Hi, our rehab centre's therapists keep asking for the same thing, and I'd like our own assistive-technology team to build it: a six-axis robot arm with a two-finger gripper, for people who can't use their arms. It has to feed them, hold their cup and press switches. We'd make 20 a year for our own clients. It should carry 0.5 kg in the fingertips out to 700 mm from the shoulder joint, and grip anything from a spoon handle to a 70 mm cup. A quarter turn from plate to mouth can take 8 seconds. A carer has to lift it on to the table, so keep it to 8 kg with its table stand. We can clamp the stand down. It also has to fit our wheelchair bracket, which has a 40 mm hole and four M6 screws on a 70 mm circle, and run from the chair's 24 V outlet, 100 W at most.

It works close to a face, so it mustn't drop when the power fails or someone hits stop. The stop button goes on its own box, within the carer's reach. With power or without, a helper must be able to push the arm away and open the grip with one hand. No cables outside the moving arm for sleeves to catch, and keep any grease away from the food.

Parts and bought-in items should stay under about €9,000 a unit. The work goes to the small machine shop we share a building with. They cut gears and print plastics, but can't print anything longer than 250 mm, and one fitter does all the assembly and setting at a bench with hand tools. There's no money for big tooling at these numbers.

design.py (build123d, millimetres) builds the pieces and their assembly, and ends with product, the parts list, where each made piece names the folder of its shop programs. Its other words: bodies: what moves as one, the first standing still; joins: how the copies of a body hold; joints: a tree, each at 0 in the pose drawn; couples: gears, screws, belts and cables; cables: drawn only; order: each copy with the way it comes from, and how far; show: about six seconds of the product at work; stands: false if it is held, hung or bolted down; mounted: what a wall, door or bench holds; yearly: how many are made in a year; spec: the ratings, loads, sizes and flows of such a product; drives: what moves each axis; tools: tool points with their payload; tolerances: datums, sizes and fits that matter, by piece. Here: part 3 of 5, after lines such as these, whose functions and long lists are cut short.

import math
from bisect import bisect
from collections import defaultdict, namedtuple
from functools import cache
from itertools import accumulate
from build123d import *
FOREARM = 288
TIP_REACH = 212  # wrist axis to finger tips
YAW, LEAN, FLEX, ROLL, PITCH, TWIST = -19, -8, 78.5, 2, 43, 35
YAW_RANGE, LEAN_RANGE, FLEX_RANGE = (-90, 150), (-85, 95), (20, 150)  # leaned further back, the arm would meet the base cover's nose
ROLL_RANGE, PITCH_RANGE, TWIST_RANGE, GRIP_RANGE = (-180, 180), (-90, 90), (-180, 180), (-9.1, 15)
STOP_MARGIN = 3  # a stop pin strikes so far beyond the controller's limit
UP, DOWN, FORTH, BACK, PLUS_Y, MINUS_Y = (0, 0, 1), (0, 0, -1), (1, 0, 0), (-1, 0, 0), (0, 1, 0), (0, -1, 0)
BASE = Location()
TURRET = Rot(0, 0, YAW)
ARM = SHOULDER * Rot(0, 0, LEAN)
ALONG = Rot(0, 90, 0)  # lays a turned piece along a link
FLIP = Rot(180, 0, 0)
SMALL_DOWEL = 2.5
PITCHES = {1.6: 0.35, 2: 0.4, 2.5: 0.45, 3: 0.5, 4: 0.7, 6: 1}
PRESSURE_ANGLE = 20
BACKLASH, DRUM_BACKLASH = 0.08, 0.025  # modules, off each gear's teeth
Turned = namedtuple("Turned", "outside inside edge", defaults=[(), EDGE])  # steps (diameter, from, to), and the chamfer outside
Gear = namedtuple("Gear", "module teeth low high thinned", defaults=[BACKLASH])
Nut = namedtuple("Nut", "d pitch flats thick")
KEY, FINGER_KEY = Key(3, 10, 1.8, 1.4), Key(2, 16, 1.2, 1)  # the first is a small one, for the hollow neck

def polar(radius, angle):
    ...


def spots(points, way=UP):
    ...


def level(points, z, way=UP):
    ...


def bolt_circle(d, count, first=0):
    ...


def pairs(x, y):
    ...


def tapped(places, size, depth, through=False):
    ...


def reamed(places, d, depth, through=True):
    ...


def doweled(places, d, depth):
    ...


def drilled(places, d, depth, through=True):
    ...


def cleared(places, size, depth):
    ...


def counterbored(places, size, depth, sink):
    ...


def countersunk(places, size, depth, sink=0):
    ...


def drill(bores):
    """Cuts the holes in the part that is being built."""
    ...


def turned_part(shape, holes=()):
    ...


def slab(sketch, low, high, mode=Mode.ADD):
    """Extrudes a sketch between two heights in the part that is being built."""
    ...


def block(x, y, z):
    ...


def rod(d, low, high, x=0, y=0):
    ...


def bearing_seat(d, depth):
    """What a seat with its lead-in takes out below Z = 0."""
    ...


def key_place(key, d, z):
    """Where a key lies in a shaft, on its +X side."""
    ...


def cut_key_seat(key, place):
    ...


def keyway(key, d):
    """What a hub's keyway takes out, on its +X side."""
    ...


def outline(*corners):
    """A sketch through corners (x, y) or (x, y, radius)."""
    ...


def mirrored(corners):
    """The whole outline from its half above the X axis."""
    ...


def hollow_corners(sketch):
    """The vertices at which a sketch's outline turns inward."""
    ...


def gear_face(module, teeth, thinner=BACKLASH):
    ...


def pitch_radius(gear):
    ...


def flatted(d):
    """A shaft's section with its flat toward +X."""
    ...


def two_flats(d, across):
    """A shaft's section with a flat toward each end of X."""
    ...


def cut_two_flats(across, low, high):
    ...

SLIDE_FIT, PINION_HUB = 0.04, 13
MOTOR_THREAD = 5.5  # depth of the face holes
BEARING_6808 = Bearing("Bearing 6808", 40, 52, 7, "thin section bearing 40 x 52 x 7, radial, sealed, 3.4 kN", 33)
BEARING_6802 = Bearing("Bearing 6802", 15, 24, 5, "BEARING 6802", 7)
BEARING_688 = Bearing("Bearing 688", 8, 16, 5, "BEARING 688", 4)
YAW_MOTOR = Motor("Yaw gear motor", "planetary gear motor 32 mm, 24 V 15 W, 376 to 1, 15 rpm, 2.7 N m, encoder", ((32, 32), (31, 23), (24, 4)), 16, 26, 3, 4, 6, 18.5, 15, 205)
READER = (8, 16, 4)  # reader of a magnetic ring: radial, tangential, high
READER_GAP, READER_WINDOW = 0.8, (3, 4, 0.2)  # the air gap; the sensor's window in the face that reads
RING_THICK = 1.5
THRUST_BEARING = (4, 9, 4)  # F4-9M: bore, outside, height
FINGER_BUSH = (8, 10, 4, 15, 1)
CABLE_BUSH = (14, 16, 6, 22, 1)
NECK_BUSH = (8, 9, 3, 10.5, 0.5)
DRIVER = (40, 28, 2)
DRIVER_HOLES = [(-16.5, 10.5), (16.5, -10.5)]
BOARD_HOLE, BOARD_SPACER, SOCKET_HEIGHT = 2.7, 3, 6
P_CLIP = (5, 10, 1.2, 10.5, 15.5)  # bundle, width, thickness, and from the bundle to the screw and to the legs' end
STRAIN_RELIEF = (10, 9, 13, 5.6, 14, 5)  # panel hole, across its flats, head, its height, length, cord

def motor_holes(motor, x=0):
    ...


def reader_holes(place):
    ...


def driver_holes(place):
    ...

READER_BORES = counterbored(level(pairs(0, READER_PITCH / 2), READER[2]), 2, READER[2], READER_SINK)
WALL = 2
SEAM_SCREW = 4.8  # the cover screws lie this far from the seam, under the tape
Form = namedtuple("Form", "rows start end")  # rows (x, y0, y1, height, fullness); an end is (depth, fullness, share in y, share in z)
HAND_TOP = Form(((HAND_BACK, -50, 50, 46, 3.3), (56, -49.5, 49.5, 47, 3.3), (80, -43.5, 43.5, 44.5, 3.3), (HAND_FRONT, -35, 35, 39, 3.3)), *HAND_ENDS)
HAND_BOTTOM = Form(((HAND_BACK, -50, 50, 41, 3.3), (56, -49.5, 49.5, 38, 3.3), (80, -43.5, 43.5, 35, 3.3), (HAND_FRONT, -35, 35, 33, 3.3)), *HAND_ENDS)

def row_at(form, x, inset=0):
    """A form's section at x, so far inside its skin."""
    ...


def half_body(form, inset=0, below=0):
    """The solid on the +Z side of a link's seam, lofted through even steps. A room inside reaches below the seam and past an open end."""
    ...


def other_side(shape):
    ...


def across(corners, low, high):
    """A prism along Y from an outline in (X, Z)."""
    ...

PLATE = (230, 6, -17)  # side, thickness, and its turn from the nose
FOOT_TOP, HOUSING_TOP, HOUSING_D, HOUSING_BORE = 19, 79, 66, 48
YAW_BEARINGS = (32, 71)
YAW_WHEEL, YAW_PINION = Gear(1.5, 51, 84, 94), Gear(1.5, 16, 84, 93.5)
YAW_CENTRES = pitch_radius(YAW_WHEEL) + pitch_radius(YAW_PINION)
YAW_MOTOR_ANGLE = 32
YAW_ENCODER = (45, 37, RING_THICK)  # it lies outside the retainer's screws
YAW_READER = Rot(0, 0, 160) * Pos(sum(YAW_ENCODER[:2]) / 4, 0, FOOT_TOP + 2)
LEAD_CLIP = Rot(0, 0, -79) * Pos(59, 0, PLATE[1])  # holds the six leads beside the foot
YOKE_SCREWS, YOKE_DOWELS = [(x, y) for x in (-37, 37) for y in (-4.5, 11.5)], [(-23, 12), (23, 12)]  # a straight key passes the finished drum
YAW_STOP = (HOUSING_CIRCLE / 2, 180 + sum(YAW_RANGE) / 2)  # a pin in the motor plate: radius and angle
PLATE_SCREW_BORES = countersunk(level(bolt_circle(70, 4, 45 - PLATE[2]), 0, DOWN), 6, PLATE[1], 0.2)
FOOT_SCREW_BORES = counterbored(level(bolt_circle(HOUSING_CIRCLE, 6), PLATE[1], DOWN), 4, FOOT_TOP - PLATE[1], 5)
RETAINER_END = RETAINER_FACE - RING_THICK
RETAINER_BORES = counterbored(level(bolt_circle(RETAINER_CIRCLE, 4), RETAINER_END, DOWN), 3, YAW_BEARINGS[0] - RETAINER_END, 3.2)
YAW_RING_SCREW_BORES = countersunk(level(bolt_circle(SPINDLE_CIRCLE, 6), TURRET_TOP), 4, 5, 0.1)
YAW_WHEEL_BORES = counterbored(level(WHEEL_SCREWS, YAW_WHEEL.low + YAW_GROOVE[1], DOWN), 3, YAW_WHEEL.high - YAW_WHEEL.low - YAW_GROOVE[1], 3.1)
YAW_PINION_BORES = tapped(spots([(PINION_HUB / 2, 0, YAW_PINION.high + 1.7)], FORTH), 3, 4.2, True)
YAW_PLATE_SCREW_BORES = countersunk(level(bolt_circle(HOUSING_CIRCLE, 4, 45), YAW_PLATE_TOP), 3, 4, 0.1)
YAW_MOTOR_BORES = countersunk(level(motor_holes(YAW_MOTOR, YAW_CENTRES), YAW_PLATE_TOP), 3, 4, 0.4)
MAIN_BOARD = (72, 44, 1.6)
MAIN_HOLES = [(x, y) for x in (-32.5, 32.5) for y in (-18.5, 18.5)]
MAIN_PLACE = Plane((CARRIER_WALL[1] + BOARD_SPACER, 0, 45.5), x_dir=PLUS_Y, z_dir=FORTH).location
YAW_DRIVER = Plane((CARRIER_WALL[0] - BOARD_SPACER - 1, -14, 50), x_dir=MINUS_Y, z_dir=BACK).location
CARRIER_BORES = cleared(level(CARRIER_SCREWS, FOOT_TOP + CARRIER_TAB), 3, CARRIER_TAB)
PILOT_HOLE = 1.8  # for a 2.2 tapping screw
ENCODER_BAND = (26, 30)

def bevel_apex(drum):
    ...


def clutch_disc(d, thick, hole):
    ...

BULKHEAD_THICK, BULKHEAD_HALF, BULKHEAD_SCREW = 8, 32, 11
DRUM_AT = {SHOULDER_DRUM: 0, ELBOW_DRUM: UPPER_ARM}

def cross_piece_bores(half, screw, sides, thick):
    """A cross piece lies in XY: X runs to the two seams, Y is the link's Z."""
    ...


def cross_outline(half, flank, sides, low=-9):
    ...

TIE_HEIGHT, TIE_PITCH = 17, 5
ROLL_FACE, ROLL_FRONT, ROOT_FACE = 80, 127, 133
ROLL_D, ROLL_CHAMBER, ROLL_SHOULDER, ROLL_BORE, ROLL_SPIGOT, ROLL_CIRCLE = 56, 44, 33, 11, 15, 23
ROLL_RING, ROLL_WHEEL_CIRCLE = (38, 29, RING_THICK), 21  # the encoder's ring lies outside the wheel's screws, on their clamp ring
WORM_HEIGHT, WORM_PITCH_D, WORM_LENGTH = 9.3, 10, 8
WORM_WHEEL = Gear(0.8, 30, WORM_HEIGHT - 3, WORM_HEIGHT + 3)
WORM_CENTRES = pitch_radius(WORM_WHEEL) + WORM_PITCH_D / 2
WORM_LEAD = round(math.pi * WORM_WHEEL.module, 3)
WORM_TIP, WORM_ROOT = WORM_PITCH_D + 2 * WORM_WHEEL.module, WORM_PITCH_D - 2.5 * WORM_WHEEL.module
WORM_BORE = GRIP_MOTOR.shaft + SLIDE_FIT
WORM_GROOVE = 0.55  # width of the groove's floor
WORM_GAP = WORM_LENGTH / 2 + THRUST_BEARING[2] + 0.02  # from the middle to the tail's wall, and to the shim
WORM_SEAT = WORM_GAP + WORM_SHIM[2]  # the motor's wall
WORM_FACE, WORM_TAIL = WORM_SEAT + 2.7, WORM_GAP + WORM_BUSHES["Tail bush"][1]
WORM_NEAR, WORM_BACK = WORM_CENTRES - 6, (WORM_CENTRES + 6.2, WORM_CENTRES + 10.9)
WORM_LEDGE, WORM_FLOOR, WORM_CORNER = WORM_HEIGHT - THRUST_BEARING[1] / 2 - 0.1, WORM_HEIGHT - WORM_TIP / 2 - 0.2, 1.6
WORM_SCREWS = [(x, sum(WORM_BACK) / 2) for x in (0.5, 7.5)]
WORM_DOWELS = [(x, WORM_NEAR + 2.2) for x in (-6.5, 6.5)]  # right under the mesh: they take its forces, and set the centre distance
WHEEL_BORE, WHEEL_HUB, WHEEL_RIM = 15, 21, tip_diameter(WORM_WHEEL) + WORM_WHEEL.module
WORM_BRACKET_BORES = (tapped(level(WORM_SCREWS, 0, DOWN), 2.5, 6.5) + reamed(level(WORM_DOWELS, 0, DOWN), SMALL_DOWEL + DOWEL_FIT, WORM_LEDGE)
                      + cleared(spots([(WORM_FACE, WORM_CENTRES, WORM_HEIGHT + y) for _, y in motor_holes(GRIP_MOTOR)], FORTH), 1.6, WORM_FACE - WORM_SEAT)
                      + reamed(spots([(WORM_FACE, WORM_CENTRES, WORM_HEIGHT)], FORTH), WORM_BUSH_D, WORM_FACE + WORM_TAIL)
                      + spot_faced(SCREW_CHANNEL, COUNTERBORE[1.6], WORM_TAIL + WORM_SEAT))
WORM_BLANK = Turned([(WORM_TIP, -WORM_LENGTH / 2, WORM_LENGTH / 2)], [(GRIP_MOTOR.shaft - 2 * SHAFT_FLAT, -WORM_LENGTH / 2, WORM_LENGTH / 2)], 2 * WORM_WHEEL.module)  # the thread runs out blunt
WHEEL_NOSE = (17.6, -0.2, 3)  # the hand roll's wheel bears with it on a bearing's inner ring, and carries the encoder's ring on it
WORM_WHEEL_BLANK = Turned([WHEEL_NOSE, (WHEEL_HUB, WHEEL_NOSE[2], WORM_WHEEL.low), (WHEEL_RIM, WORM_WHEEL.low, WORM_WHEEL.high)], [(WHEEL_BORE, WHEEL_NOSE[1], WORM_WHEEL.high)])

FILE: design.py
# Slip clutches of wrist and grip. The wheel runs free between a face of its shaft and a disc that the shaft's flats drive; a nut sets the disc spring on the bench, and thread lock keeps it there.
# Greased, at a friction of 0.15, they slip at 3.5 N m (1,200 N): 17 N on the finger tips turn the hand aside, and 15 N on each open the grip; the teeth never take over 290 N
CLUTCH_WHEEL_BLANK = Turned([(WHEEL_RIM, WORM_WHEEL.low, WORM_WHEEL.high)], [(WHEEL_BORE, WORM_WHEEL.low, WORM_WHEEL.high)])
CLUTCH_D, CLUTCH_THICK, CLUTCH_FLATS, CLUTCH_SPRING = 23, 2, 8.2, "Disc spring A20"
CLUTCH_FLATS_PLAY = 0.16  # it shows only above half the slipping torque: until then the shaft's own face holds the wheel
CLUTCH_NUT, CLUTCH_THREAD = Nut(10, 0.75, 13, 2.5), 4
CLUTCH_STUB = WORM_WHEEL.low + 0.3  # the wheel's seat ends inside the wheel, so that the disc bears on the wheel alone
CLUTCH_SEAT = WHEEL_BORE - 0.03


def worm_seat(frame, points):
    return [tuple((frame * Pos(x, y, 0)).position)[:2] for x, y in points]


def make_worm():
    """Right-handed, with its groove on +X at mid length."""
    flare = (WORM_TIP + 0.4 - WORM_ROOT) / 2 * math.tan(math.radians(PRESSURE_ANGLE))
    corners = [(WORM_ROOT / 2, WORM_GROOVE / 2), (WORM_TIP / 2 + 0.2, WORM_GROOVE / 2 + flare)]
    section = Face(Wire.make_polygon([(r, 0, z) for r, z in mirrored(corners)]))
    groove = Solid.sweep(section, Wire([Edge.make_helix(WORM_LEAD, WORM_LEAD, WORM_PITCH_D / 2)]), is_frenet=True)
    with BuildPart() as worm:
        add(turned_part(WORM_BLANK._replace(inside=())).rotate(Axis.Z, 100))
        for turn in range(-3, 3):
            add(groove.moved(Pos(0, 0, turn * WORM_LEAD)), mode=Mode.SUBTRACT)
        slab(flatted(WORM_BORE), -WORM_LENGTH / 2, WORM_LENGTH / 2, Mode.SUBTRACT)
    return worm.part


def wheel_gap(z):
    """The gap that the worm's thread rolls out of the wheel, so far off its middle plane."""
    module, pitch, middle = WORM_WHEEL.module, pitch_radius(WORM_WHEEL), WORM_PITCH_D / 2
    lean, rise = math.tan(math.radians(PRESSURE_ANGLE)), WORM_LEAD / (2 * math.pi)

    def flank(side, y):
        r = math.hypot(y, z)
        along = side * ((math.pi / 2 + BACKLASH) * module / 2 - (r - middle) * lean) + rise * math.atan2(z, y)
        contact = (middle - y) / (-side * lean * y / r - rise * z / r ** 2)
        return Vector(WORM_CENTRES - y, contact, z).rotate(Axis.Z, math.degrees((along - contact) / pitch))

    crest, rim = math.sqrt((WORM_TIP / 2) ** 2 - z ** 2), WORM_CENTRES - WHEEL_RIM / 2 + 0.1
    left, right = ([flank(side, y) for y in (crest, (crest + rim) / 2, rim)] for side in (1, -1))
    floor = WORM_CENTRES - crest - module / 4
    corners = [left[0], (floor, left[0].Y, z), (floor, right[0].Y, z), right[0]]
    return Wire([*(Edge.make_line(a, b) for a, b in zip(corners, corners[1:])), Edge.make_three_point_arc(*right), Edge.make_line(right[-1], left[-1]), Edge.make_three_point_arc(*left[::-1])])


def make_worm_wheel(keyed=True):
    """Throated, so that the flanks touch the worm along a line. A tooth and the keyway lie on +X; a clutch's wheel has neither hub nor keyway."""
    gap = Solid.make_loft([wheel_gap(k * (WORM_WHEEL.high - WORM_HEIGHT + 0.1) / 2) for k in range(-2, 3)])
    with BuildPart() as wheel:
        add(turned_part(WORM_WHEEL_BLANK if keyed else CLUTCH_WHEEL_BLANK))
        with Locations((0, 0, WORM_HEIGHT)):
            Torus(WORM_CENTRES, WORM_PITCH_D / 2 - WORM_WHEEL.module, mode=Mode.SUBTRACT)
            with PolarLocations(0, WORM_WHEEL.teeth, 180 / WORM_WHEEL.teeth):
                add(gap, mode=Mode.SUBTRACT)
        if keyed:
            slab(keyway(KEY, WHEEL_BORE), WHEEL_NOSE[1], WORM_WHEEL.high, Mode.SUBTRACT)
    return wheel.part


def worm_disc_hole():
    return two_flats(CLUTCH_NUT.d + SLIDE_FIT, CLUTCH_FLATS + CLUTCH_FLATS_PLAY)


def make_worm_clutch_disc():
    return clutch_disc(CLUTCH_D, CLUTCH_THICK, worm_disc_hole())


def worm_nests():
    """The rooms of the thrust bearings and of the worm, open toward the wheel: outline and floor."""
    half, front = WORM_LENGTH / 2 + 0.4, WORM_NEAR - 2 * WORM_CORNER
    room = lambda first, last: outline(*((x, y, WORM_CORNER) for x, y in ((first, front), (last, front), (last, WORM_BACK[0]), (first, WORM_BACK[0]))))
    return [(room(-WORM_GAP, WORM_SEAT), WORM_LEDGE), (room(-half, half), WORM_FLOOR)]


def make_worm_bracket(holes=WORM_BRACKET_BORES, nests=True):
    near, (back, far) = WORM_NEAR, WORM_BACK
    with BuildPart() as bracket:
        slab(outline((WORM_FACE, near), (WORM_FACE, far), (5 - WORM_TAIL, far), (-WORM_TAIL, far - 3), (-WORM_TAIL, near)), 0, WORM_HEIGHT + 5)
        add(block((WORM_SEAT, WORM_FACE), (near, back), (0, 2 * WORM_HEIGHT)))
        for room, floor in worm_nests() * nests:
            slab(room, floor, 2 * WORM_HEIGHT, Mode.SUBTRACT)
        drill(holes)
    return bracket.part


# ---------------------------------------------------------------- forearm's frame and wrist
FORK_PLATE = (WORM_HEIGHT + 15, WORM_HEIGHT + 21)
FORK_SCREW, ROOT_THICK = 13.5, 10
FORE_FRAMES = [(ROOT_FACE + ROOT_THICK / 2, 0, 32), (210, 0, 27)]
WRIST_TILT = 29  # the wrist motor rises toward the elbow
WRIST_WORM = Pos(FOREARM, 0, FORK_PLATE[0]) * Rot(0, 0, WRIST_TILT) * Rot(0, 180, 0)
WRIST_READER = Pos(FOREARM - 16, 0, -FORK_PLATE[0])
WRIST_DRIVER = Pos(177, 0, -FORK_PLATE[0])
WRIST_TIE = 231  # the hand's lead is tied to the right plate here, and runs on to the neck in a slack bow
WRIST_BEARINGS = {1: (BEARING_688, 14), -1: (BEARING_6802, 20)}  # left and right, with the hole behind each
FORK_SIDES = (-FORK_PLATE[0], FORK_PLATE[0])
ROOT_SCREW_BORES = counterbored(level(bolt_circle(ROLL_CIRCLE, 4, 45), ROOT_THICK), 3, ROOT_THICK, 4)
fork_dowel_bores = lambda thick: [b for y, way in zip(FORK_SIDES, (MINUS_Y, PLUS_Y)) for b in drilled(spots([(0, y, thick / 2)], way), 3, 4.5, False)]
ROOT_BORES = cross_piece_bores(FORE_FRAMES[0][2], FORK_SCREW, FORK_SIDES, ROOT_THICK) + fork_dowel_bores(ROOT_THICK) + ROOT_SCREW_BORES + reamed(level([(0, 0)], 0, DOWN), ROLL_SPIGOT, ROOT_THICK)
FORE_BULKHEAD_BORES = cross_piece_bores(FORE_FRAMES[1][2], FORK_SCREW, FORK_SIDES, BULKHEAD_THICK) + fork_dowel_bores(BULKHEAD_THICK)
FORK_DOWELS = [(x, 0) for x, _, _ in FORE_FRAMES]  # they keep the wrist's two bearings in line
FORK_POINTS = [point for x, _, _ in FORE_FRAMES for point in pairs(x, FORK_SCREW)]
FORK_THICK = FORK_PLATE[1] - FORK_PLATE[0]
WRIST_WORM_BORES = countersunk(level(worm_seat(WRIST_WORM, WORM_SCREWS), FORK_PLATE[1]), 2.5, FORK_THICK, 0.1)
FORK_SCREW_BORES = {way: countersunk(level(FORK_POINTS, way * FORK_PLATE[1], (0, 0, way)), 3, FORK_THICK, 0.1) for way in (-1, 1)}
FORK_LEFT_BORES = (FORK_SCREW_BORES[1] + WRIST_WORM_BORES + doweled(level(FORK_DOWELS, FORK_PLATE[0], DOWN), 3, FORK_THICK)
                   + doweled(level(worm_seat(WRIST_WORM, WORM_DOWELS), FORK_PLATE[0], DOWN), SMALL_DOWEL, FORK_THICK))
FORK_RIGHT_BORES = (FORK_SCREW_BORES[-1] + doweled(level(FORK_DOWELS, -FORK_PLATE[0]), 3, FORK_THICK) + tapped(level(reader_holes(WRIST_READER), -FORK_PLATE[0]), 2, FORK_THICK, True)
                    + tapped(level(driver_holes(WRIST_DRIVER), -FORK_PLATE[0]), 2.5, FORK_THICK, True) + drilled(level(pairs(WRIST_TIE, TIE_PITCH / 2), -FORK_PLATE[0]), 3, FORK_THICK))
WRIST_BODY, NECK_D, NECK_TAIL, NECK_SEAT, NECK_BORE = CLUTCH_D, 18, 12, 7, 8.5
NECK_FLAT = 8  # the neck's two flats lie in a slot of the wrist shaft, and carry the hand's roll torque
NUT_SEAT, NUT_FLAT = -8, 10.5  # a flat behind the shaft, and half its length
NECK_NUT, HAND_NUT, NECK_THREAD = Nut(NECK_TAIL, 1, 14, 3), Nut(BEARING_6802.bore, 1, 18, 2.5), 5
WRIST_RING = -FORK_PLATE[0] + READER[2] + READER_GAP
WRIST_JOURNAL = FORK_PLATE[0] + BEARING_6802.width - 0.2
WRIST_SHAFT = Turned([(BEARING_6802.bore, -WRIST_JOURNAL, -FORK_PLATE[0]), (NECK_D, -FORK_PLATE[0], WRIST_RING + RING_THICK), (WRIST_BODY, WRIST_RING + RING_THICK, FORK_PLATE[0] - WORM_WHEEL.high),
                      (CLUTCH_SEAT, FORK_PLATE[0] - WORM_WHEEL.high, FORK_PLATE[0] - CLUTCH_STUB), (CLUTCH_NUT.d - 0.02, FORK_PLATE[0] - CLUTCH_STUB, FORK_PLATE[0]), (BEARING_688.bore, FORK_PLATE[0], WRIST_JOURNAL)])
WRIST_SHAFT_BORES = reamed(spots([(NECK_SEAT, 0, 0)], FORTH), NECK_TAIL, NECK_SEAT - NUT_SEAT)
HUB, HUB_NOSE, HUB_LAND = (36, 48), (26.6, 32), 21  # the hand's hub, along the hand; its nose's diameter and end; its bore between the bearings
# The hand's bearings stand back to back on the hub's land. The hand nut draws them together through the wheel, to 100 N of preload, and thread lock keeps it there
HUB_BEARINGS = (HUB_NOSE[1], HUB[1] + WHEEL_NOSE[1] - BEARING_6802.width)
TWIST_RING = (WHEEL_HUB, WHEEL_NOSE[0] + 0.06, 2)
HAND_NUT_SEAT = HUB[1] + WORM_WHEEL.high
NECK_START, NECK_END = NUT_SEAT - NECK_NUT.thick - 0.5, HAND_NUT_SEAT + HAND_NUT.thick + 0.4
NECK_LINED = (NECK_START + NECK_BUSH[2], NECK_END - NECK_BUSH[2])  # a plastic bush in each mouth keeps the lead off the metal
NECK = Turned([(NECK_TAIL - 0.02, NECK_START, NECK_SEAT), (NECK_D, NECK_SEAT, HUB_BEARINGS[0]), (BEARING_6802.bore, HUB_BEARINGS[0], NECK_END)],
              [(NECK_BUSH[1], NECK_START, NECK_LINED[0]), (NECK_BORE, *NECK_LINED), (NECK_BUSH[1], NECK_LINED[1], NECK_END)])
NECK_FLATS = (NECK_FLAT - 0.03, WRIST_BODY / 2 + 0.5)  # from the axis, and their end
NECK_KEY = key_place(KEY, WHEEL_BORE, HAND_NUT_SEAT - 0.5 - KEY.length / 2)
NECK_KEY_SEAT = (KEY._replace(length=2 * KEY.length), NECK_KEY * Pos(KEY.length / 2, 0, 0))  # open toward the neck's end


def make_root_block(holes=ROOT_BORES):
    with BuildPart() as root:
        slab(cross_outline(FORE_FRAMES[0][2], 18, FORK_SIDES), 0, ROOT_THICK)
        drill(holes)
    return root.part


def make_forearm_bulkhead(holes=FORE_BULKHEAD_BORES):
    with BuildPart() as bulkhead:
        slab(cross_outline(FORE_FRAMES[1][2], 18, FORK_SIDES), 0, BULKHEAD_THICK)
        slab(outline(*[(x, y, 6) for x, y in mirrored([(-10, 17), (10, 17)])]), 0, BULKHEAD_THICK, Mode.SUBTRACT)
        drill(holes)
    return bulkhead.part


def fork_plate(way, holes, lead_in):
    levels, half, (kind, hole) = sorted(way * z for z in FORK_PLATE), 18.5, WRIST_BEARINGS[way]
    lobe = [(FOREARM - 3, 25.7, 4), (FOREARM - 20, 25.7, 4), (FOREARM - 34, half, 10)] if way > 0 else []
    with BuildPart() as plate:
        slab(outline((ROOT_FACE, -half), (FOREARM + half, -half, half - 0.5), (FOREARM + half, half, half - 0.5 - 6 * (way > 0)), *lobe, (ROOT_FACE, half)), *levels)
        with BuildSketch(Plane.XY.offset(levels[0])):
            for x, *window in ((174, 56, 25, 8), (241, 42, 20, 9.5)) if way > 0 else ((177, 48, 12, 5.5), (251, 26, 22, 8)):
                with Locations((x, 0)):
                    RectangleRounded(*window)
            with Locations((FOREARM, 0)):
                Circle(hole / 2)
        extrude(amount=FORK_THICK, mode=Mode.SUBTRACT)
        add(rod(kind.outside, *sorted((way * FORK_PLATE[0], way * (FORK_PLATE[0] + kind.width))), FOREARM), mode=Mode.SUBTRACT)
        if lead_in:
            add(bearing_seat(kind.outside, kind.width).moved(spots([(FOREARM, 0, way * FORK_PLATE[0])], (0, 0, -way))[0]), mode=Mode.SUBTRACT)
        drill(holes)
    return plate.part


def make_fork_plate_left(holes=FORK_LEFT_BORES, lead_in=True):
    return fork_plate(1, holes, lead_in)


def make_fork_plate_right(holes=FORK_RIGHT_BORES, lead_in=True):
    return fork_plate(-1, holes, lead_in)


def make_wrist_shaft(holes=WRIST_SHAFT_BORES):
    with BuildPart() as shaft:
        add(turned_part(WRIST_SHAFT))
        add(block((NECK_SEAT, 20), (-20, 20), (-NECK_FLAT, NECK_FLAT)), mode=Mode.SUBTRACT)
        add(block((-20, NUT_SEAT), (-20, 20), (-NUT_FLAT, NUT_FLAT)), mode=Mode.SUBTRACT)
        cut_two_flats(CLUTCH_FLATS, FORK_PLATE[0] - CLUTCH_STUB, FORK_PLATE[0])
        drill(holes)
    return shaft.part


def make_wrist_neck():
    with BuildPart() as neck:
        add(turned_part(NECK))
        for way in (-1, 1):
            add(block(sorted((way * NECK_FLATS[0], way * NECK_D)), (-NECK_D, NECK_D), (NECK_SEAT, NECK_FLATS[1])), mode=Mode.SUBTRACT)
        cut_key_seat(*NECK_KEY_SEAT)
    return neck.part


# ---------------------------------------------------------------- hand
HUB_WING, HUB_BOSS_FLAT, HUB_BOSS_D = 37.5, 14, 32
HAND_PLATE = (11, 14)
HAND_FRAMES = [(44.5, 0, HUB_WING)]
PLATE_SCREWS = pairs(39.5, 32.5)
PIVOT, FINGER_HALF, FINGER_SHAFT = (84, 18), 9.7, 8
PALM_SCREW, PALM = 99, (96.5, 102.2, 108, 5.5)  # its back, step, face and half width
HUB_PLACE = Plane((0, 0, 0), x_dir=UP, z_dir=FORTH).location  # the hub and the hand's roll drive lie in this frame
TWIST_WORM = HUB_PLACE * Pos(0, 0, HUB[1])
GRIP_WORM = Pos(*PIVOT, HAND_PLATE[1]) * Rot(0, 0, 180)
TWIST_READER = Rot(0, 0, -90) * Pos(TWIST_RING[0] / 2 + READER_GAP + READER[0] / 2, 0, HUB[1])
HAND_DRIVERS = [Pos(x, y, -HAND_PLATE[1]) * FLIP for x, y in ((66, -17), (68, 17))]  # the lead's plug passes between them; the grip's stands back, where the cover clears its motor plug
HUB_WORM_BORES = countersunk(level(WORM_SCREWS, HUB[0], DOWN), 2.5, HUB[1] - HUB[0], 0.1)
HUB_BORES = (HUB_WORM_BORES + doweled(level(WORM_DOWELS, HUB[1]), SMALL_DOWEL, HUB[1] - HUB[0]) + tapped(level(reader_holes(TWIST_READER), HUB[1]), 2, 6.5)
             + [b for way in (-1, 1) for b in tapped(spots([(way * HAND_PLATE[0], y, x) for x, y in PLATE_SCREWS], (way, 0, 0)), 2.5, 6.5)
                + tapped(spots([(x, way * HUB_WING, HAND_FRAMES[0][0]) for x in (-SEAM_SCREW, SEAM_SCREW)], (0, way, 0)), 3, 7.5)])
HAND_SCREW_BORES = {way: countersunk(level([*PLATE_SCREWS, (PALM_SCREW, 0)], way * HAND_PLATE[1], (0, 0, way)), 2.5, 3, 0.1) for way in (-1, 1)}
GRIP_WORM_BORES = countersunk(level(worm_seat(GRIP_WORM, WORM_SCREWS), HAND_PLATE[0], DOWN), 2.5, 3, 0.1)
# The two plates reach to the covers, and a baffle stands between them: they shut the greased worm sets off from the fingers and the food
BAFFLE, BAFFLE_PEGS, PEG_D, COVER_PLAY = (70.5, 72), pairs(73.3, 34), 3, 0.4
LEAD_WINDOW, LEAD_TONGUE, HAND_TIE = 9, (3, 1.9, -25), -22  # half the lower plate's window; the baffle's tongue, to which the lead is tied: thickness, half width, end; the tie's level
# A stop pin bridges the plates through an arc slot in each finger, and keeps the sectors in mesh when a helper pulls the grip open
FINGER_STOP_D, FINGER_STOP_ARM, FINGER_STOP_PLAY = 3, 12.5, 0.3  # the pin, its distance from the pivot, and the slot's room on each side of it
FINGER_STOPS = pairs(PIVOT[0] + FINGER_STOP_ARM, PIVOT[1])
HAND_TOP_BORES = (HAND_SCREW_BORES[1] + GRIP_WORM_BORES + reamed(level(pairs(*PIVOT), HAND_PLATE[1]), FINGER_BUSH[1], 3)
                  + doweled(level(worm_seat(GRIP_WORM, WORM_DOWELS), HAND_PLATE[1]), SMALL_DOWEL, 3) + drilled(level(BAFFLE_PEGS, HAND_PLATE[0], DOWN), PEG_D, 3)
                  + doweled(level(FINGER_STOPS, HAND_PLATE[1]), FINGER_STOP_D, 3))
HAND_BOTTOM_BORES = (HAND_SCREW_BORES[-1] + reamed(level(pairs(*PIVOT), -HAND_PLATE[0]), FINGER_BUSH[1], 3) + drilled(level(BAFFLE_PEGS, -HAND_PLATE[0]), PEG_D, 3)
                     + [b for place in HAND_DRIVERS for b in tapped(level(driver_holes(place), -HAND_PLATE[1], DOWN), 2.5, 3, True)] + drilled(level(FINGER_STOPS, -HAND_PLATE[0]), FINGER_STOP_D + 0.2, 3))
GRIP_WHEEL_SEAT = HAND_PLATE[1] + 0.05
GRIP_WHEEL_TOP = GRIP_WHEEL_SEAT + WORM_WHEEL.high
PIVOT_HEAD = 2
PIVOT_JOURNAL = (FINGER_SHAFT - 0.02, -HAND_PLATE[1], GRIP_WHEEL_SEAT)
DRIVE_PIVOT = Turned([PIVOT_JOURNAL, (CLUTCH_NUT.d - 0.02, GRIP_WHEEL_SEAT, GRIP_WHEEL_SEAT + CLUTCH_STUB), (CLUTCH_SEAT, GRIP_WHEEL_SEAT + CLUTCH_STUB, GRIP_WHEEL_TOP), (CLUTCH_D, GRIP_WHEEL_TOP, GRIP_WHEEL_TOP + PIVOT_HEAD)])
GRIP_KEY = key_place(FINGER_KEY, FINGER_SHAFT, 0)
IDLE_PIVOT = Turned([PIVOT_JOURNAL, (FINGER_SHAFT + 4, GRIP_WHEEL_SEAT, GRIP_WHEEL_SEAT + PIVOT_HEAD)])
# Each finger has a hexagon hub of metal, bedded in epoxy. The key drives the hub, whose six faces press on the nylon with 7 MPa at most; a set screw keeps the pivot in
HEX_HUB, HEX_BED, HUB_SET_SCREW = 13, 0.15, 6
HEX_HUB_BORES = reamed(level([(0, 0)], FINGER_HALF), FINGER_SHAFT, 2 * FINGER_HALF) + tapped(spots([(0, HEX_HUB / 2, 0)], PLUS_Y), 3, 3.2, True)
SECTOR = Gear(1, 2 * PIVOT[1], 0.5, 8.5)
SECTOR_SPAN, SECTOR_BACKLASH = (-118, -62), 0.15
FINGER_HUB = 10
KNUCKLE, KNUCKLE_SCREW, TONGUE = 76, (71.5, 6), (66, 4)  # along the finger from its pivot; the tip's tongue begins, and its half thickness
FINGER_OUTER, FINGER_INNER = [(0, FINGER_HUB), (14, 10.5), (36, 15), (58, 17.3), (KNUCKLE, 17.5)], [(KNUCKLE, 1.5), (55, 0.5), (36, -3.5), (22, -8.5), (8, -10)]
TIP_FORM = Form(((KNUCKLE, -3, 17.5, FINGER_HALF, 4), (100, -3, 12.5, 8.5, 3.5), (TIP_REACH - PIVOT[0] + 1, -3, 5.5, 4.2, 2.6)), None, (5, 2, 1, 1))
FINGER_EDGE = 1
# The pads' ends shut flat on each other, with a groove for a handle; behind them a hollow holds a cup on two lines
PAD_BACK, PAD_DRAFT, PAD_GROOVE = 3.5, 3, (5, 0.5)  # the groove's radius and depth
PAD_SHAPE = [(KNUCKLE + 2, 9), (102, 8), (128, 3.8)]  # along the finger, half width
PAD_PROFILE = [(KNUCKLE + 1, 4.2), (93, 1.6), (102, 5.3), (129, 1)]  # along the finger, thickness
INSERT = (3.5, 2.5, TONGUE[1])  # heat-set: outside, thread, length
FINGER_HUB_BORES = cleared(spots([(0, FINGER_HUB + 1, 0)], PLUS_Y), 3, 5)
KNUCKLE_BORES = countersunk(level([KNUCKLE_SCREW], FINGER_HALF) + level([KNUCKLE_SCREW], -FINGER_HALF, DOWN), 2.5, FINGER_HALF, 1.3)


def make_hand_hub(holes=HUB_BORES, lead_in=True):
    with BuildSketch() as face:
        Circle(HUB_BOSS_D / 2)
        Rectangle(2 * HUB_BOSS_FLAT, HUB_BOSS_D, mode=Mode.INTERSECT)
        RectangleRounded(2 * HAND_PLATE[0], 2 * HUB_WING, 2)
        fillet(hollow_corners(face.sketch_local), 3.2)
    with BuildPart() as hub:
        slab(face.sketch, *HUB)
        add(rod(HUB_NOSE[0], HUB_NOSE[1], HUB[0]))
        add(rod(HUB_LAND, HUB_NOSE[1], HUB[1]), mode=Mode.SUBTRACT)
        for mouth, depth in ((Pos(0, 0, HUB[1]), HUB[1] - HUB_BEARINGS[1]), (Pos(0, 0, HUB_NOSE[1]) * FLIP, BEARING_6802.width)):
            add((bearing_seat(BEARING_6802.outside, depth) if lead_in else rod(BEARING_6802.outside, -depth, 0)).moved(mouth), mode=Mode.SUBTRACT)
        drill(holes)
    return hub.part


def hand_room(form, x, z):
    """Half the width inside a hand cover, less its play."""
    _, _, half, high, full = row_at(form, x, WALL + COVER_PLAY)
    return round(half * (1 - (z / high) ** full) ** (1 / full), 1)


def hand_plate(way, holes):
    rim = [(x, hand_room(HAND_TOP if way > 0 else HAND_BOTTOM, x, HAND_PLATE[1])) for x in (PALM[1], 101, 99, 96, 92, 86, 78, BAFFLE[0])]
    front = [*rim, (BAFFLE[0], 36.3, 1), (HUB[0], 36.3, 2)]
    window = [(HUB[0], 28.5, 2), (68, 28.5, 3)] if way > 0 else [(HUB[0], 15.5, 2), (HUB[1] + 0.3, 15.5, 1)]
    with BuildPart() as plate:
        slab(outline(*mirrored(front + window)), *sorted(way * z for z in HAND_PLATE))
        if way < 0:
            slab(outline(*mirrored([(53.9, LEAD_WINDOW, 1), (BAFFLE[0] + LEAD_TONGUE[0] + 0.3, LEAD_WINDOW, 1)])), -HAND_PLATE[1], -HAND_PLATE[0], Mode.SUBTRACT)  # clears the worm wheel and the harness
        drill(holes)
    return plate.part


def make_hand_plate_top(holes=HAND_TOP_BORES):
    return hand_plate(1, holes)


def make_hand_plate_bottom(holes=HAND_BOTTOM_BORES):
    return hand_plate(-1, holes)

PALM_BORES = tapped(level([(PALM_SCREW, 0)], HAND_PLATE[0]), 2.5, 6.5) + tapped(level([(PALM_SCREW, 0)], -HAND_PLATE[0], DOWN), 2.5, 6.5)


def make_palm(holes=PALM_BORES):
    back, step, face, half = PALM
    with BuildPart() as palm:
        slab(outline(*mirrored([(back, 2.6, 1), (step, half, 2), (face, half + 1, 1.5)])), -HAND_PLATE[0], HAND_PLATE[0])
        drill(holes)
    return palm.part


def make_hand_baffle():
    high = HAND_PLATE[0] - 0.05
    half, tongue = hand_room(HAND_BOTTOM, BAFFLE[1], high), (BAFFLE[0], BAFFLE[0] + LEAD_TONGUE[0])
    with BuildPart() as baffle:
        add([block(BAFFLE, (-half, half), (-high, high)), *(rod(PEG_D + 2, -high, high, x, y) for x, y in BAFFLE_PEGS)])
        add([rod(PEG_D - 0.2, -high - 2.5, high + 2.5, x, y) for x, y in BAFFLE_PEGS])
        add([block(tongue, (1 - LEAD_WINDOW, LEAD_WINDOW - 1), (-HAND_PLATE[1] - 1, 1 - high)), block(tongue, (-LEAD_TONGUE[1], LEAD_TONGUE[1]), (LEAD_TONGUE[2], -high))])
    return baffle.part


def make_drive_pivot():
    with BuildPart() as pivot:
        add(turned_part(DRIVE_PIVOT))
        cut_two_flats(CLUTCH_FLATS, GRIP_WHEEL_SEAT, GRIP_WHEEL_SEAT + CLUTCH_STUB)
        cut_key_seat(FINGER_KEY, GRIP_KEY)
    return pivot.part


def make_idle_pivot():
    return turned_part(IDLE_PIVOT)


def hexagon(flats):
    """With a corner on +X."""
    with BuildSketch() as sketch:
        RegularPolygon(flats / 2, 6, major_radius=False)
    return sketch.sketch


def make_finger_hub(holes=HEX_HUB_BORES, keyed=True):
    with BuildPart() as hub:
        slab(hexagon(HEX_HUB), -FINGER_HALF, FINGER_HALF)
        drill(holes)
        if keyed:
            slab(keyway(FINGER_KEY, FINGER_SHAFT), -FINGER_HALF, FINGER_HALF, Mode.SUBTRACT)
    return hub.part


def finger_stop_slot():
    """The room in which a finger passes its stop pin."""
    spare = STOP_MARGIN - math.degrees(FINGER_STOP_PLAY / FINGER_STOP_ARM)
    first, last = -GRIP_RANGE[1] - spare, -GRIP_RANGE[0] + spare
    with BuildSketch() as slot:
        SlotArc(Edge.make_three_point_arc(*(polar(FINGER_STOP_ARM, a) for a in (first, (first + last) / 2, last))), FINGER_STOP_D + 2 * FINGER_STOP_PLAY)
    return slot.sketch


def make_finger_link():
    """Its two rows of teeth stand half a pitch apart, so that the same link, turned over, meshes with it."""
    with BuildPart() as link:
        with BuildSketch(Plane.XY.offset(-FINGER_HALF)):
            with BuildLine():
                Spline(*FINGER_OUTER)
                Line(FINGER_OUTER[-1], FINGER_INNER[0])
                Spline(*FINGER_INNER)
                Polyline(FINGER_INNER[-1], (0, -FINGER_HUB))
                ThreePointArc((0, -FINGER_HUB), (-FINGER_HUB, 0), FINGER_OUTER[0])
            make_face()
        extrude(amount=2 * FINGER_HALF)
        fillet([edge for edge in link.edges().filter_by(Plane.XY) if edge.center().X < KNUCKLE - 1], FINGER_EDGE)
        for way in (-1, 1):
            with BuildSketch() as sector:
                add(gear_face(SECTOR.module, SECTOR.teeth, SECTOR_BACKLASH).rotate(Axis.Z, way * 90 / SECTOR.teeth - 90))
                add(outline((0, 0), *(polar(30, a + 0.5) for a in SECTOR_SPAN)), mode=Mode.INTERSECT)
            slab(sector.sketch, *sorted((way * SECTOR.low, way * SECTOR.high)))
        channel = outline((24, -12), (24, 4), (TONGUE[0] - 0.3, 12.7), (KNUCKLE + 1, 12.7), (KNUCKLE + 1, -12))
        slab(channel, -TONGUE[1] - 0.15, TONGUE[1] + 0.15, Mode.SUBTRACT)
        slab(hexagon(HEX_HUB + HEX_BED), -FINGER_HALF, FINGER_HALF, Mode.SUBTRACT)
        slab(finger_stop_slot(), -FINGER_HALF, FINGER_HALF, Mode.SUBTRACT)
        drill(FINGER_HUB_BORES + KNUCKLE_BORES)
    return link.part


def make_finger_tip():
    with BuildPart() as tip:
        add([half_body(TIP_FORM), other_side(half_body(TIP_FORM))])
        add(block((KNUCKLE - 1, 140), (-10, PAD_BACK), (-15, 15)), mode=Mode.SUBTRACT)
        add(block((TONGUE[0], KNUCKLE), (2, 12.5), (-TONGUE[1], TONGUE[1])))
        drill(drilled(level([KNUCKLE_SCREW], TONGUE[1]), INSERT[0], 2 * TONGUE[1]))
    return tip.part


def make_insert():
    with BuildPart() as insert:
        add(rod(INSERT[0], -INSERT[2], 0))
        add(rod(INSERT[1], -INSERT[2], 0), mode=Mode.SUBTRACT)
    return insert.part


def make_finger_pad():
    (first, _), *_, crest, nose = PAD_PROFILE
    radius, depth = PAD_GROOVE
    slope = Vector(nose[0] - crest[0], 0, nose[1] - crest[1])
    with BuildPart() as pad:
        with BuildSketch():
            add(outline(*mirrored([(x, y, 2.5) if k != 1 else (x, y) for k, (x, y) in enumerate(PAD_SHAPE)])[::-1]))
        extrude(amount=crest[1] + 1, taper=PAD_DRAFT)
        add(across([(first, 0), *PAD_PROFILE, (nose[0], 0)], -15, 15), mode=Mode.INTERSECT)
        with Locations(Plane((nose[0], 0, nose[1]), x_dir=PLUS_Y, z_dir=slope).location * Pos(0, radius - depth, 0)):
            Cylinder(radius, 2.5 * slope.length, mode=Mode.SUBTRACT)
    return pad.part


# ---------------------------------------------------------------- stop box
STOP_BOX = (66, 72, 42)
STOP_PLACE = Pos(-309, 117, 0) * Rot(0, 0, -19)
STOP_FLOOR, STOP_LID, BUTTON_HOLE, BUTTON_HEAD = 3.5, 3.5, 16.2, 29
STOP_SCREWS = [(x, y) for x in (-27, 27) for y in (-30, 30)]
STOP_SOCKETS = spots([(STOP_BOX[0] / 2, y, 20) for y in (0, 19)], FORTH)
STOP_OUTLET = Plane((STOP_BOX[0] / 2, -19, 20), x_dir=PLUS_Y, z_dir=FORTH).location  # the six leads leave here
BUTTON_PLATE, BUTTON_TABS = (40, 2), [(x, y) for x in (3.5, -3.5) for y in (-3, 3)]  # a pair of tabs for each contact
SOCKET_D, BUTTON_D = 8, 16
SOCKET_NUT, BUTTON_NUT = (11.5, SOCKET_D, 2.5), (22, BUTTON_D, 4)
STOP_FLOOR_BORES = counterbored(level(STOP_SCREWS, 0, DOWN), 2.5, STOP_FLOOR, 2)


def make_stop_box():
    length, width, high = STOP_BOX
    with BuildPart() as box:
        with BuildSketch(Plane.XY.offset(STOP_FLOOR)):
            RectangleRounded(length, width, 5)
        extrude(amount=high - STOP_FLOOR)
        fillet(box.edges().group_by(Axis.Z)[-1], 2.5)
        with BuildSketch():
            RectangleRounded(length - 2 * WALL, width - 2 * WALL, 3)
        extrude(amount=high - STOP_LID, mode=Mode.SUBTRACT)
        add([rod(9, STOP_FLOOR, high - 1.5, x, y) for x, y in STOP_SCREWS])
        add(rod(BUTTON_HOLE, high - 5, high), mode=Mode.SUBTRACT)
        with BuildSketch(Plane(STOP_OUTLET)):
            Circle(STRAIN_RELIEF[0] / 2)
            Rectangle(*STRAIN_RELIEF[:2], mode=Mode.INTERSECT)
        extrude(amount=-WALL, mode=Mode.SUBTRACT)
        drill(drilled(level(STOP_SCREWS, STOP_FLOOR, DOWN), PILOT_HOLE, 8) + drilled(STOP_SOCKETS, SOCKET_D + 0.2, WALL))
    return box.part


def make_stop_box_floor():
    with BuildPart() as floor:
        with BuildSketch():
            RectangleRounded(STOP_BOX[0], STOP_BOX[1], 5)
        extrude(amount=STOP_FLOOR)
        with BuildSketch(Plane.XY.offset(STOP_FLOOR)):  # centres the box
            Rectangle(STOP_BOX[0] - 2 * WALL - 0.5, 46)
            Rectangle(40, STOP_BOX[1] - 2 * WALL - 0.5)
        extrude(amount=1.5)
        drill(STOP_FLOOR_BORES)
    return floor.part


def make_stop_button_body():
    side, thick = BUTTON_PLATE
    with BuildPart() as body:
        with BuildSketch():
            RectangleRounded(side, side, 2)
        extrude(amount=thick)
        add([rod(BUTTON_D + 4, thick, 5), rod(BUTTON_D, -12, 0), block((-5.5, 5.5), (-5.5, 5.5), (-28, -12))])
        add([block((x - 1.4, x + 1.4), (y - 0.25, y + 0.25), (-33, -28)) for x, y in BUTTON_TABS])
        add(rod(12.1, -4, 5), mode=Mode.SUBTRACT)
    return body.part


def make_stop_button_head():
    with BuildPart() as head:
        add(rod(BUTTON_HEAD, 9.5, 23))
        fillet(head.edges().group_by(Axis.Z)[-1], 3)
        add(rod(12, 0, 9.5))
    return head.part


def make_banana_socket():
    return turned_part(Turned([(SOCKET_D, -14, 0), (12, 0, 5)], [(2, -14, -11), (4, -11, 5)]))


def make_banana_plug():
    return turned_part(Turned([(4, -11, 5), (9, 5, 24), (6, 24, 36)]))


def make_supply_plug():
    with BuildPart() as plug:
        add(block((0, 16), (-8, 8), (0, 8)))
        chamfer(plug.edges().filter_by(Axis.X).group_by(Axis.Y)[-1], 2)
        add([rod(4.5, 8, 16).moved(Pos(0, y, 4) * ALONG) for y in (-3.6, 3.6)], mode=Mode.SUBTRACT)
    return plug.part


# ---------------------------------------------------------------- where the pieces lie, and in which order they go together
PLACES, BODIES, BOUGHT = defaultdict(list), defaultdict(list, base=[]), {}
JOINS, JOINTS, COUPLES, DRIVES = [], [], [], []
SCREW_NORMS = {"Cap": "ISO4762", "Countersunk": "ISO10642", "Button": "ISO7380", "Set": "ISO4026"}
SET_SCREW = 4
IVORY, BLACK = "#d9d0b4 plastic", "#141414 plastic"
WASHERS = {3: (9, 3.2, 0.8), 4: (9, 4.3, 0.8)}


def point(frame, at=(0, 0, 0)):
    return [round(v, 4) for v in (frame * Pos(*at)).position]


def heading(frame, way):
    return [round(v, 6) for v in (frame * Pos(*way)).position - frame.position]


def put(name, body, *places):
    """Notes copies of a piece on a body, and gives their names."""
    names = [f"{name}-{len(PLACES[name]) + k + 1}" for k in range(len(places))]
    PLACES[name] += places
    BODIES[body] += names
    return names


def join(how, holder, *names):
    JOINS.extend([name, holder[0], how] for some in names for name in some)


def first(names):
    return [{"put": names}]


def step(names, frame, way, travel=100):
    return [{"put": names, "from": heading(frame, way), "travel": travel}]


def steps(names, frame, *moves):
    return [{"put": names, "path": [heading(frame, move) for move in moves]}]


def group(name, parts, frame, way, travel=120):
    return [{"group": name, "steps": parts}, *step([f"@{name}"], frame, way, travel)]


def driven_in(name, body, places, travel):
    ways = defaultdict(list)
    for copy, place in zip(put(name, body, *places), places):
        ways[tuple(heading(place, UP))].append(copy)
    return [{"put": names, "from": list(way), "travel": travel} for way, names in ways.items()]


# Every screw that goes into metal is set with medium thread lock, but for those of the covers, boards and finger tips
def screws(kind, length, body, frame, bores):
    size = f"M{bores[0].screw:g}x{length:g}"
    BOUGHT[f"{kind} screw {size}"] = {"bought": f"{SCREW_NORMS[kind]} {size}"}
    return driven_in(f"{kind} screw {size}", body, [frame * bore.place * Pos(0, 0, -bore.sink) for bore in bores], length + 25)


def tapping_screws(places):
    BOUGHT["Tapping screw"] = {"bought": "TAPPING 2.2x6.5"}
    return driven_in("Tapping screw", "base", places, 30)


def set_screw(body, place, length=SET_SCREW):
    return screws("Set", length, body, place, tapped([BASE], 3, length))


def washered(body, place, size, length):
    thick = WASHERS[size][2]
    return step(put(f"Washer M{size}", body, place), place, UP, 20) + screws("Button", length, body, place, cleared(level([(0, 0)], thick), size, thick))


def dowels(d, length, body, holder, *places):
    BOUGHT[f"Dowel {d}x{length}"] = {"bought": f"hardened dowel pin {d} m6 x {length}, steel, ISO 8734", "material": "hardened steel, 60 HRC", "finish": "ground steel"}
    pins = put(f"Dowel {d}x{length}", body, *places)
    join("press", holder, pins)
    return pins


def bearing(kind, place, inner, outer):
    for ring in ("inner", "outer"):
        BOUGHT[f"{kind.name} {ring} ring"] = {"bought": kind.bought, "material": "bearing steel 100Cr6", "finish": "steel", "grams": kind.grams / 2}
    return put(f"{kind.name} inner ring", inner, place) + put(f"{kind.name} outer ring", outer, place)


def thrust_bearing(place, turning, still):
    for washer in ("shaft", "housing"):
        BOUGHT[f"Thrust bearing {washer} washer"] = {"bought": "thrust ball bearing F4-9M, {} x {} x {}, 0.94 kN".format(*THRUST_BEARING), "material": "bearing steel 100Cr6", "finish": "steel", "grams": 0.5}
    return put("Thrust bearing shaft washer", turning, place) + put("Thrust bearing housing washer", still, place)


def bush(name, sizes, body, holder, *places):
    BOUGHT[name] = {"bought": "flanged plain bush {} x {} x {}, flange {}, plastic".format(*sizes), "material": "acetal (POM)", "finish": "#55565a plastic"}
    bushes = put(name, body, *places)
    join("press", holder, bushes)
    return bushes


def gear_motor(motor, body, rotor, case, shaft):
    threads = [{"male": False, "d": motor.screw, "pitch": PITCHES[motor.screw], "from": [x, y, 0], "to": [x, y, -MOTOR_THREAD]} for x, y in motor_holes(motor)]
    BOUGHT[motor.name] = {"bought": motor.bought, "material": "steel", "finish": "#3a3b3e paint", "grams": motor.grams, "threads": threads}
    BOUGHT[f"{motor.name} shaft"] = {"bought": motor.bought, "material": "steel", "finish": "steel"}
    return put(motor.name, body, case) + put(f"{motor.name} shaft", rotor, shaft)


ENCODER_RINGS = {"Yaw": YAW_ENCODER, "Roll": ROLL_RING, "Wrist": (40, NECK_D + 0.06, RING_THICK), "Twist": TWIST_RING,
                 **{drum.name: (drum.d + 4, drum.d + 0.06, ENCODER_BAND[1] - ENCODER_BAND[0]) for drum in DRUM_AT}}
READ_ON_RIM = ("Shoulder", "Elbow", "Twist")  # the other rings carry their track on a face. Each ring is sold with the reader for its track and its number of poles


def encoder_kind(joint):
    return "{} track, {:.0f} x {:.0f} x {:g}".format("radial" if joint in READ_ON_RIM else "axial", *ENCODER_RINGS[joint])


def encoder_ring(joint, body, glued_to, place):
    BOUGHT[f"{joint} encoder ring"] = {"bought": f"magnetic ring of an absolute encoder, {encoder_kind(joint)}", "material": "steel", "finish": "#8a7440 paint"}
    ring = put(f"{joint} encoder ring", body, place)
    join("glue", glued_to, ring)
    return ring


def reader(joint, body, place, length=6, way=UP):
    BOUGHT[f"{joint} encoder reader"] = {"bought": f"reader of a magnetic absolute encoder, 5 V, SSI, matched to its {encoder_kind(joint)}", "material": "PBT-GF30", "finish": BLACK, "grams": 1.5}
    return step(put(f"{joint} encoder reader", body, place), place, way, 40) + screws("Cap", length, body, place, READER_BORES)


def cable_tie(name, body, holder, place):
    BOUGHT[f"{name} cable tie"] = {"bought": "cable tie 2.5 x 100, nylon, 80 N", "material": "PA66", "finish": "white plastic", "flexible": True}
    tie = put(f"{name} cable tie", body, place)
    join("tie", [holder], tie)
    return [{"put": tie, "in_place": "threaded"}]


def driver(body, seat):
    place = seat * Pos(0, 0, BOARD_SPACER)
    return (step(put("Board spacer", body, *(seat * Pos(x, y, 0) for x, y in DRIVER_HOLES)), seat, UP, 30) + step(put("Driver board", body, place), seat, UP, 40)
            + screws("Cap", 8, body, place, cleared(level(DRIVER_HOLES, DRIVER[2]), 2.5, DRIVER[2])))


def hinge(name, on, moves, frame, limits=None, pose=0):
    JOINTS.append({"name": name, "type": "hinge", "on": on, "moves": moves, "at": point(frame), "axis": heading(frame, UP), **({"range": [v - pose for v in limits]} if limits else {})})


def geared(name, on, frame, drive, ratio, follower, leader, **more):
    """A body on a hinge of its own, which follows a joint through two gears."""
    hinge(name, on, name, frame)
    COUPLES.append({"follows": name, "drive": drive, "ratio": ratio, "between": [follower[0], leader[0]], **more})


# Shoulder, elbow and roll have brakes, and the three worms should lock themselves. No weight turns the yaw when level, but nothing sure holds it on a ramp.
# Each driver measures its motor's current and limits it to what gives the peak torque: yaw 0.57, shoulder 0.59, elbow 0.37, roll 0.26, wrist 0.44, twist 0.24, grip 0.14 A.
def drive(joint, motor, rated, peak, speed, brake=False):
    DRIVES.append({"joint": joint, "by": motor, "rated": rated, "peak": peak, "speed": speed, "brake": brake})


def meshing(turn, teeth, mate, toward=0):
    """The turn of a gear that lies toward that angle from a turned one, and meshes with it."""
    return toward + 180 + (180 - (turn - toward) * teeth) / mate


def base_unit():
    """Foot, housing and yaw drive, up to the shoulder's seat."""
    motor_frame = Rot(0, 0, YAW_MOTOR_ANGLE)
    axis = motor_frame * Pos(YAW_CENTRES, 0, 0)
    rotor = axis * Rot(0, 0, meshing(YAW - YAW_MOTOR_ANGLE, YAW_WHEEL.teeth, YAW_PINION.teeth))
    motor = gear_motor(YAW_MOTOR, "base", "yaw rotor", axis * Pos(0, 0, HOUSING_TOP), rotor * Pos(0, 0, HOUSING_TOP))
    pinion, wheel, ring = put("Yaw pinion", "yaw rotor", rotor), put("Yaw wheel", "turret", TURRET), put("Yaw ring", "turret", TURRET)
    retainer = put("Yaw retainer", "turret", TURRET)
    lower, upper = (bearing(BEARING_6808, Pos(0, 0, z), "turret", "base") for z in YAW_BEARINGS)
    hinge("yaw", "base", "turret", BASE, YAW_RANGE, YAW)
    geared("yaw rotor", "base", axis, "yaw", -YAW_WHEEL.teeth / YAW_PINION.teeth, pinion, wheel)
    drive("yaw", motor, 8, 12, 15)
    mount = put("Yaw motor plate", "base", motor_frame)
    motor_plate = (first(mount) + step(dowels(4, 10, "base", mount, Pos(*polar(*YAW_STOP), HOUSING_TOP - 2)), BASE, UP, 20) + step(motor, BASE, DOWN, 40) + screws("Countersunk", 8, "base", motor_frame, YAW_MOTOR_BORES)
                   + step(pinion, BASE, UP, 30) + screws("Set", SET_SCREW, "yaw rotor", rotor, YAW_PINION_BORES))
    foot = first(put("Base foot", "base", BASE)) + reader("Yaw", "base", YAW_READER)
    boards = (first(put("Board carrier", "base", BASE)) + step(put("Main board", "base", MAIN_PLACE), BASE, FORTH, 30) + tapping_screws([MAIN_PLACE * Pos(x, y, MAIN_BOARD[2]) for x, y in MAIN_HOLES])
              + step(put("Driver board", "base", YAW_DRIVER), BASE, BACK, 40) + tapping_screws([YAW_DRIVER * Pos(x, y, DRIVER[2]) for x, y in DRIVER_HOLES]))
    turntable = (first(ring) + step(wheel, BASE, DOWN, 30) + screws("Cap", 8, "turret", TURRET, YAW_WHEEL_BORES)
                 + step(dowels(4, 10, "turret", ring, *(TURRET * Pos(x, y, YAW_WHEEL.high) for x, y in YOKE_DOWELS)), BASE, UP, 30))
    return (first(put("Base housing", "base", BASE)) + step(lower, BASE, UP) + step(put("Outer sleeve", "base", BASE) + put("Inner sleeve", "turret", TURRET), BASE, UP) + step(upper, BASE, UP)
            + group("yaw motor plate", motor_plate, BASE, UP) + screws("Countersunk", 10, "base", motor_frame, YAW_PLATE_SCREW_BORES)
            + step(put("Yaw spindle", "turret", TURRET), BASE, UP) + step(retainer, BASE, DOWN) + screws("Cap", 10, "turret", TURRET, RETAINER_BORES)
            + step(encoder_ring("Yaw", "turret", retainer, Pos(0, 0, RETAINER_END)), BASE, DOWN) + step(bush("Cable bush", CABLE_BUSH, "turret", retainer, Pos(0, 0, RETAINER_END) * FLIP), BASE, DOWN)
            + group("foot", foot, BASE, DOWN) + screws("Cap", 16, "base", BASE, FOOT_SCREW_BORES)
            + step(put("Table plate", "base", Rot(0, 0, PLATE[2])), BASE, DOWN) + screws("Countersunk", 16, "base", Rot(0, 0, PLATE[2]), PLATE_SCREW_BORES)
            + step(put("P-clip", "base", LEAD_CLIP), LEAD_CLIP, FORTH, 40) + washered("base", LEAD_CLIP * Pos(P_CLIP[3], 0, 2 * P_CLIP[2]), 4, 8)
            + group("base boards", boards, BASE, FORTH) + screws("Cap", 10, "base", BASE, CARRIER_BORES)
            + group("turntable", turntable, BASE, UP) + screws("Countersunk", 12, "turret", TURRET, YAW_RING_SCREW_BORES))


def motor_place(drum):
    return ARM * Pos(DRUM_AT[drum], 0, bevel_apex(drum)) * Rot(0, 0, drum.motor_angle) * Pos(drum.motor_face, 0, 0) * Rot(0, -90, 0)
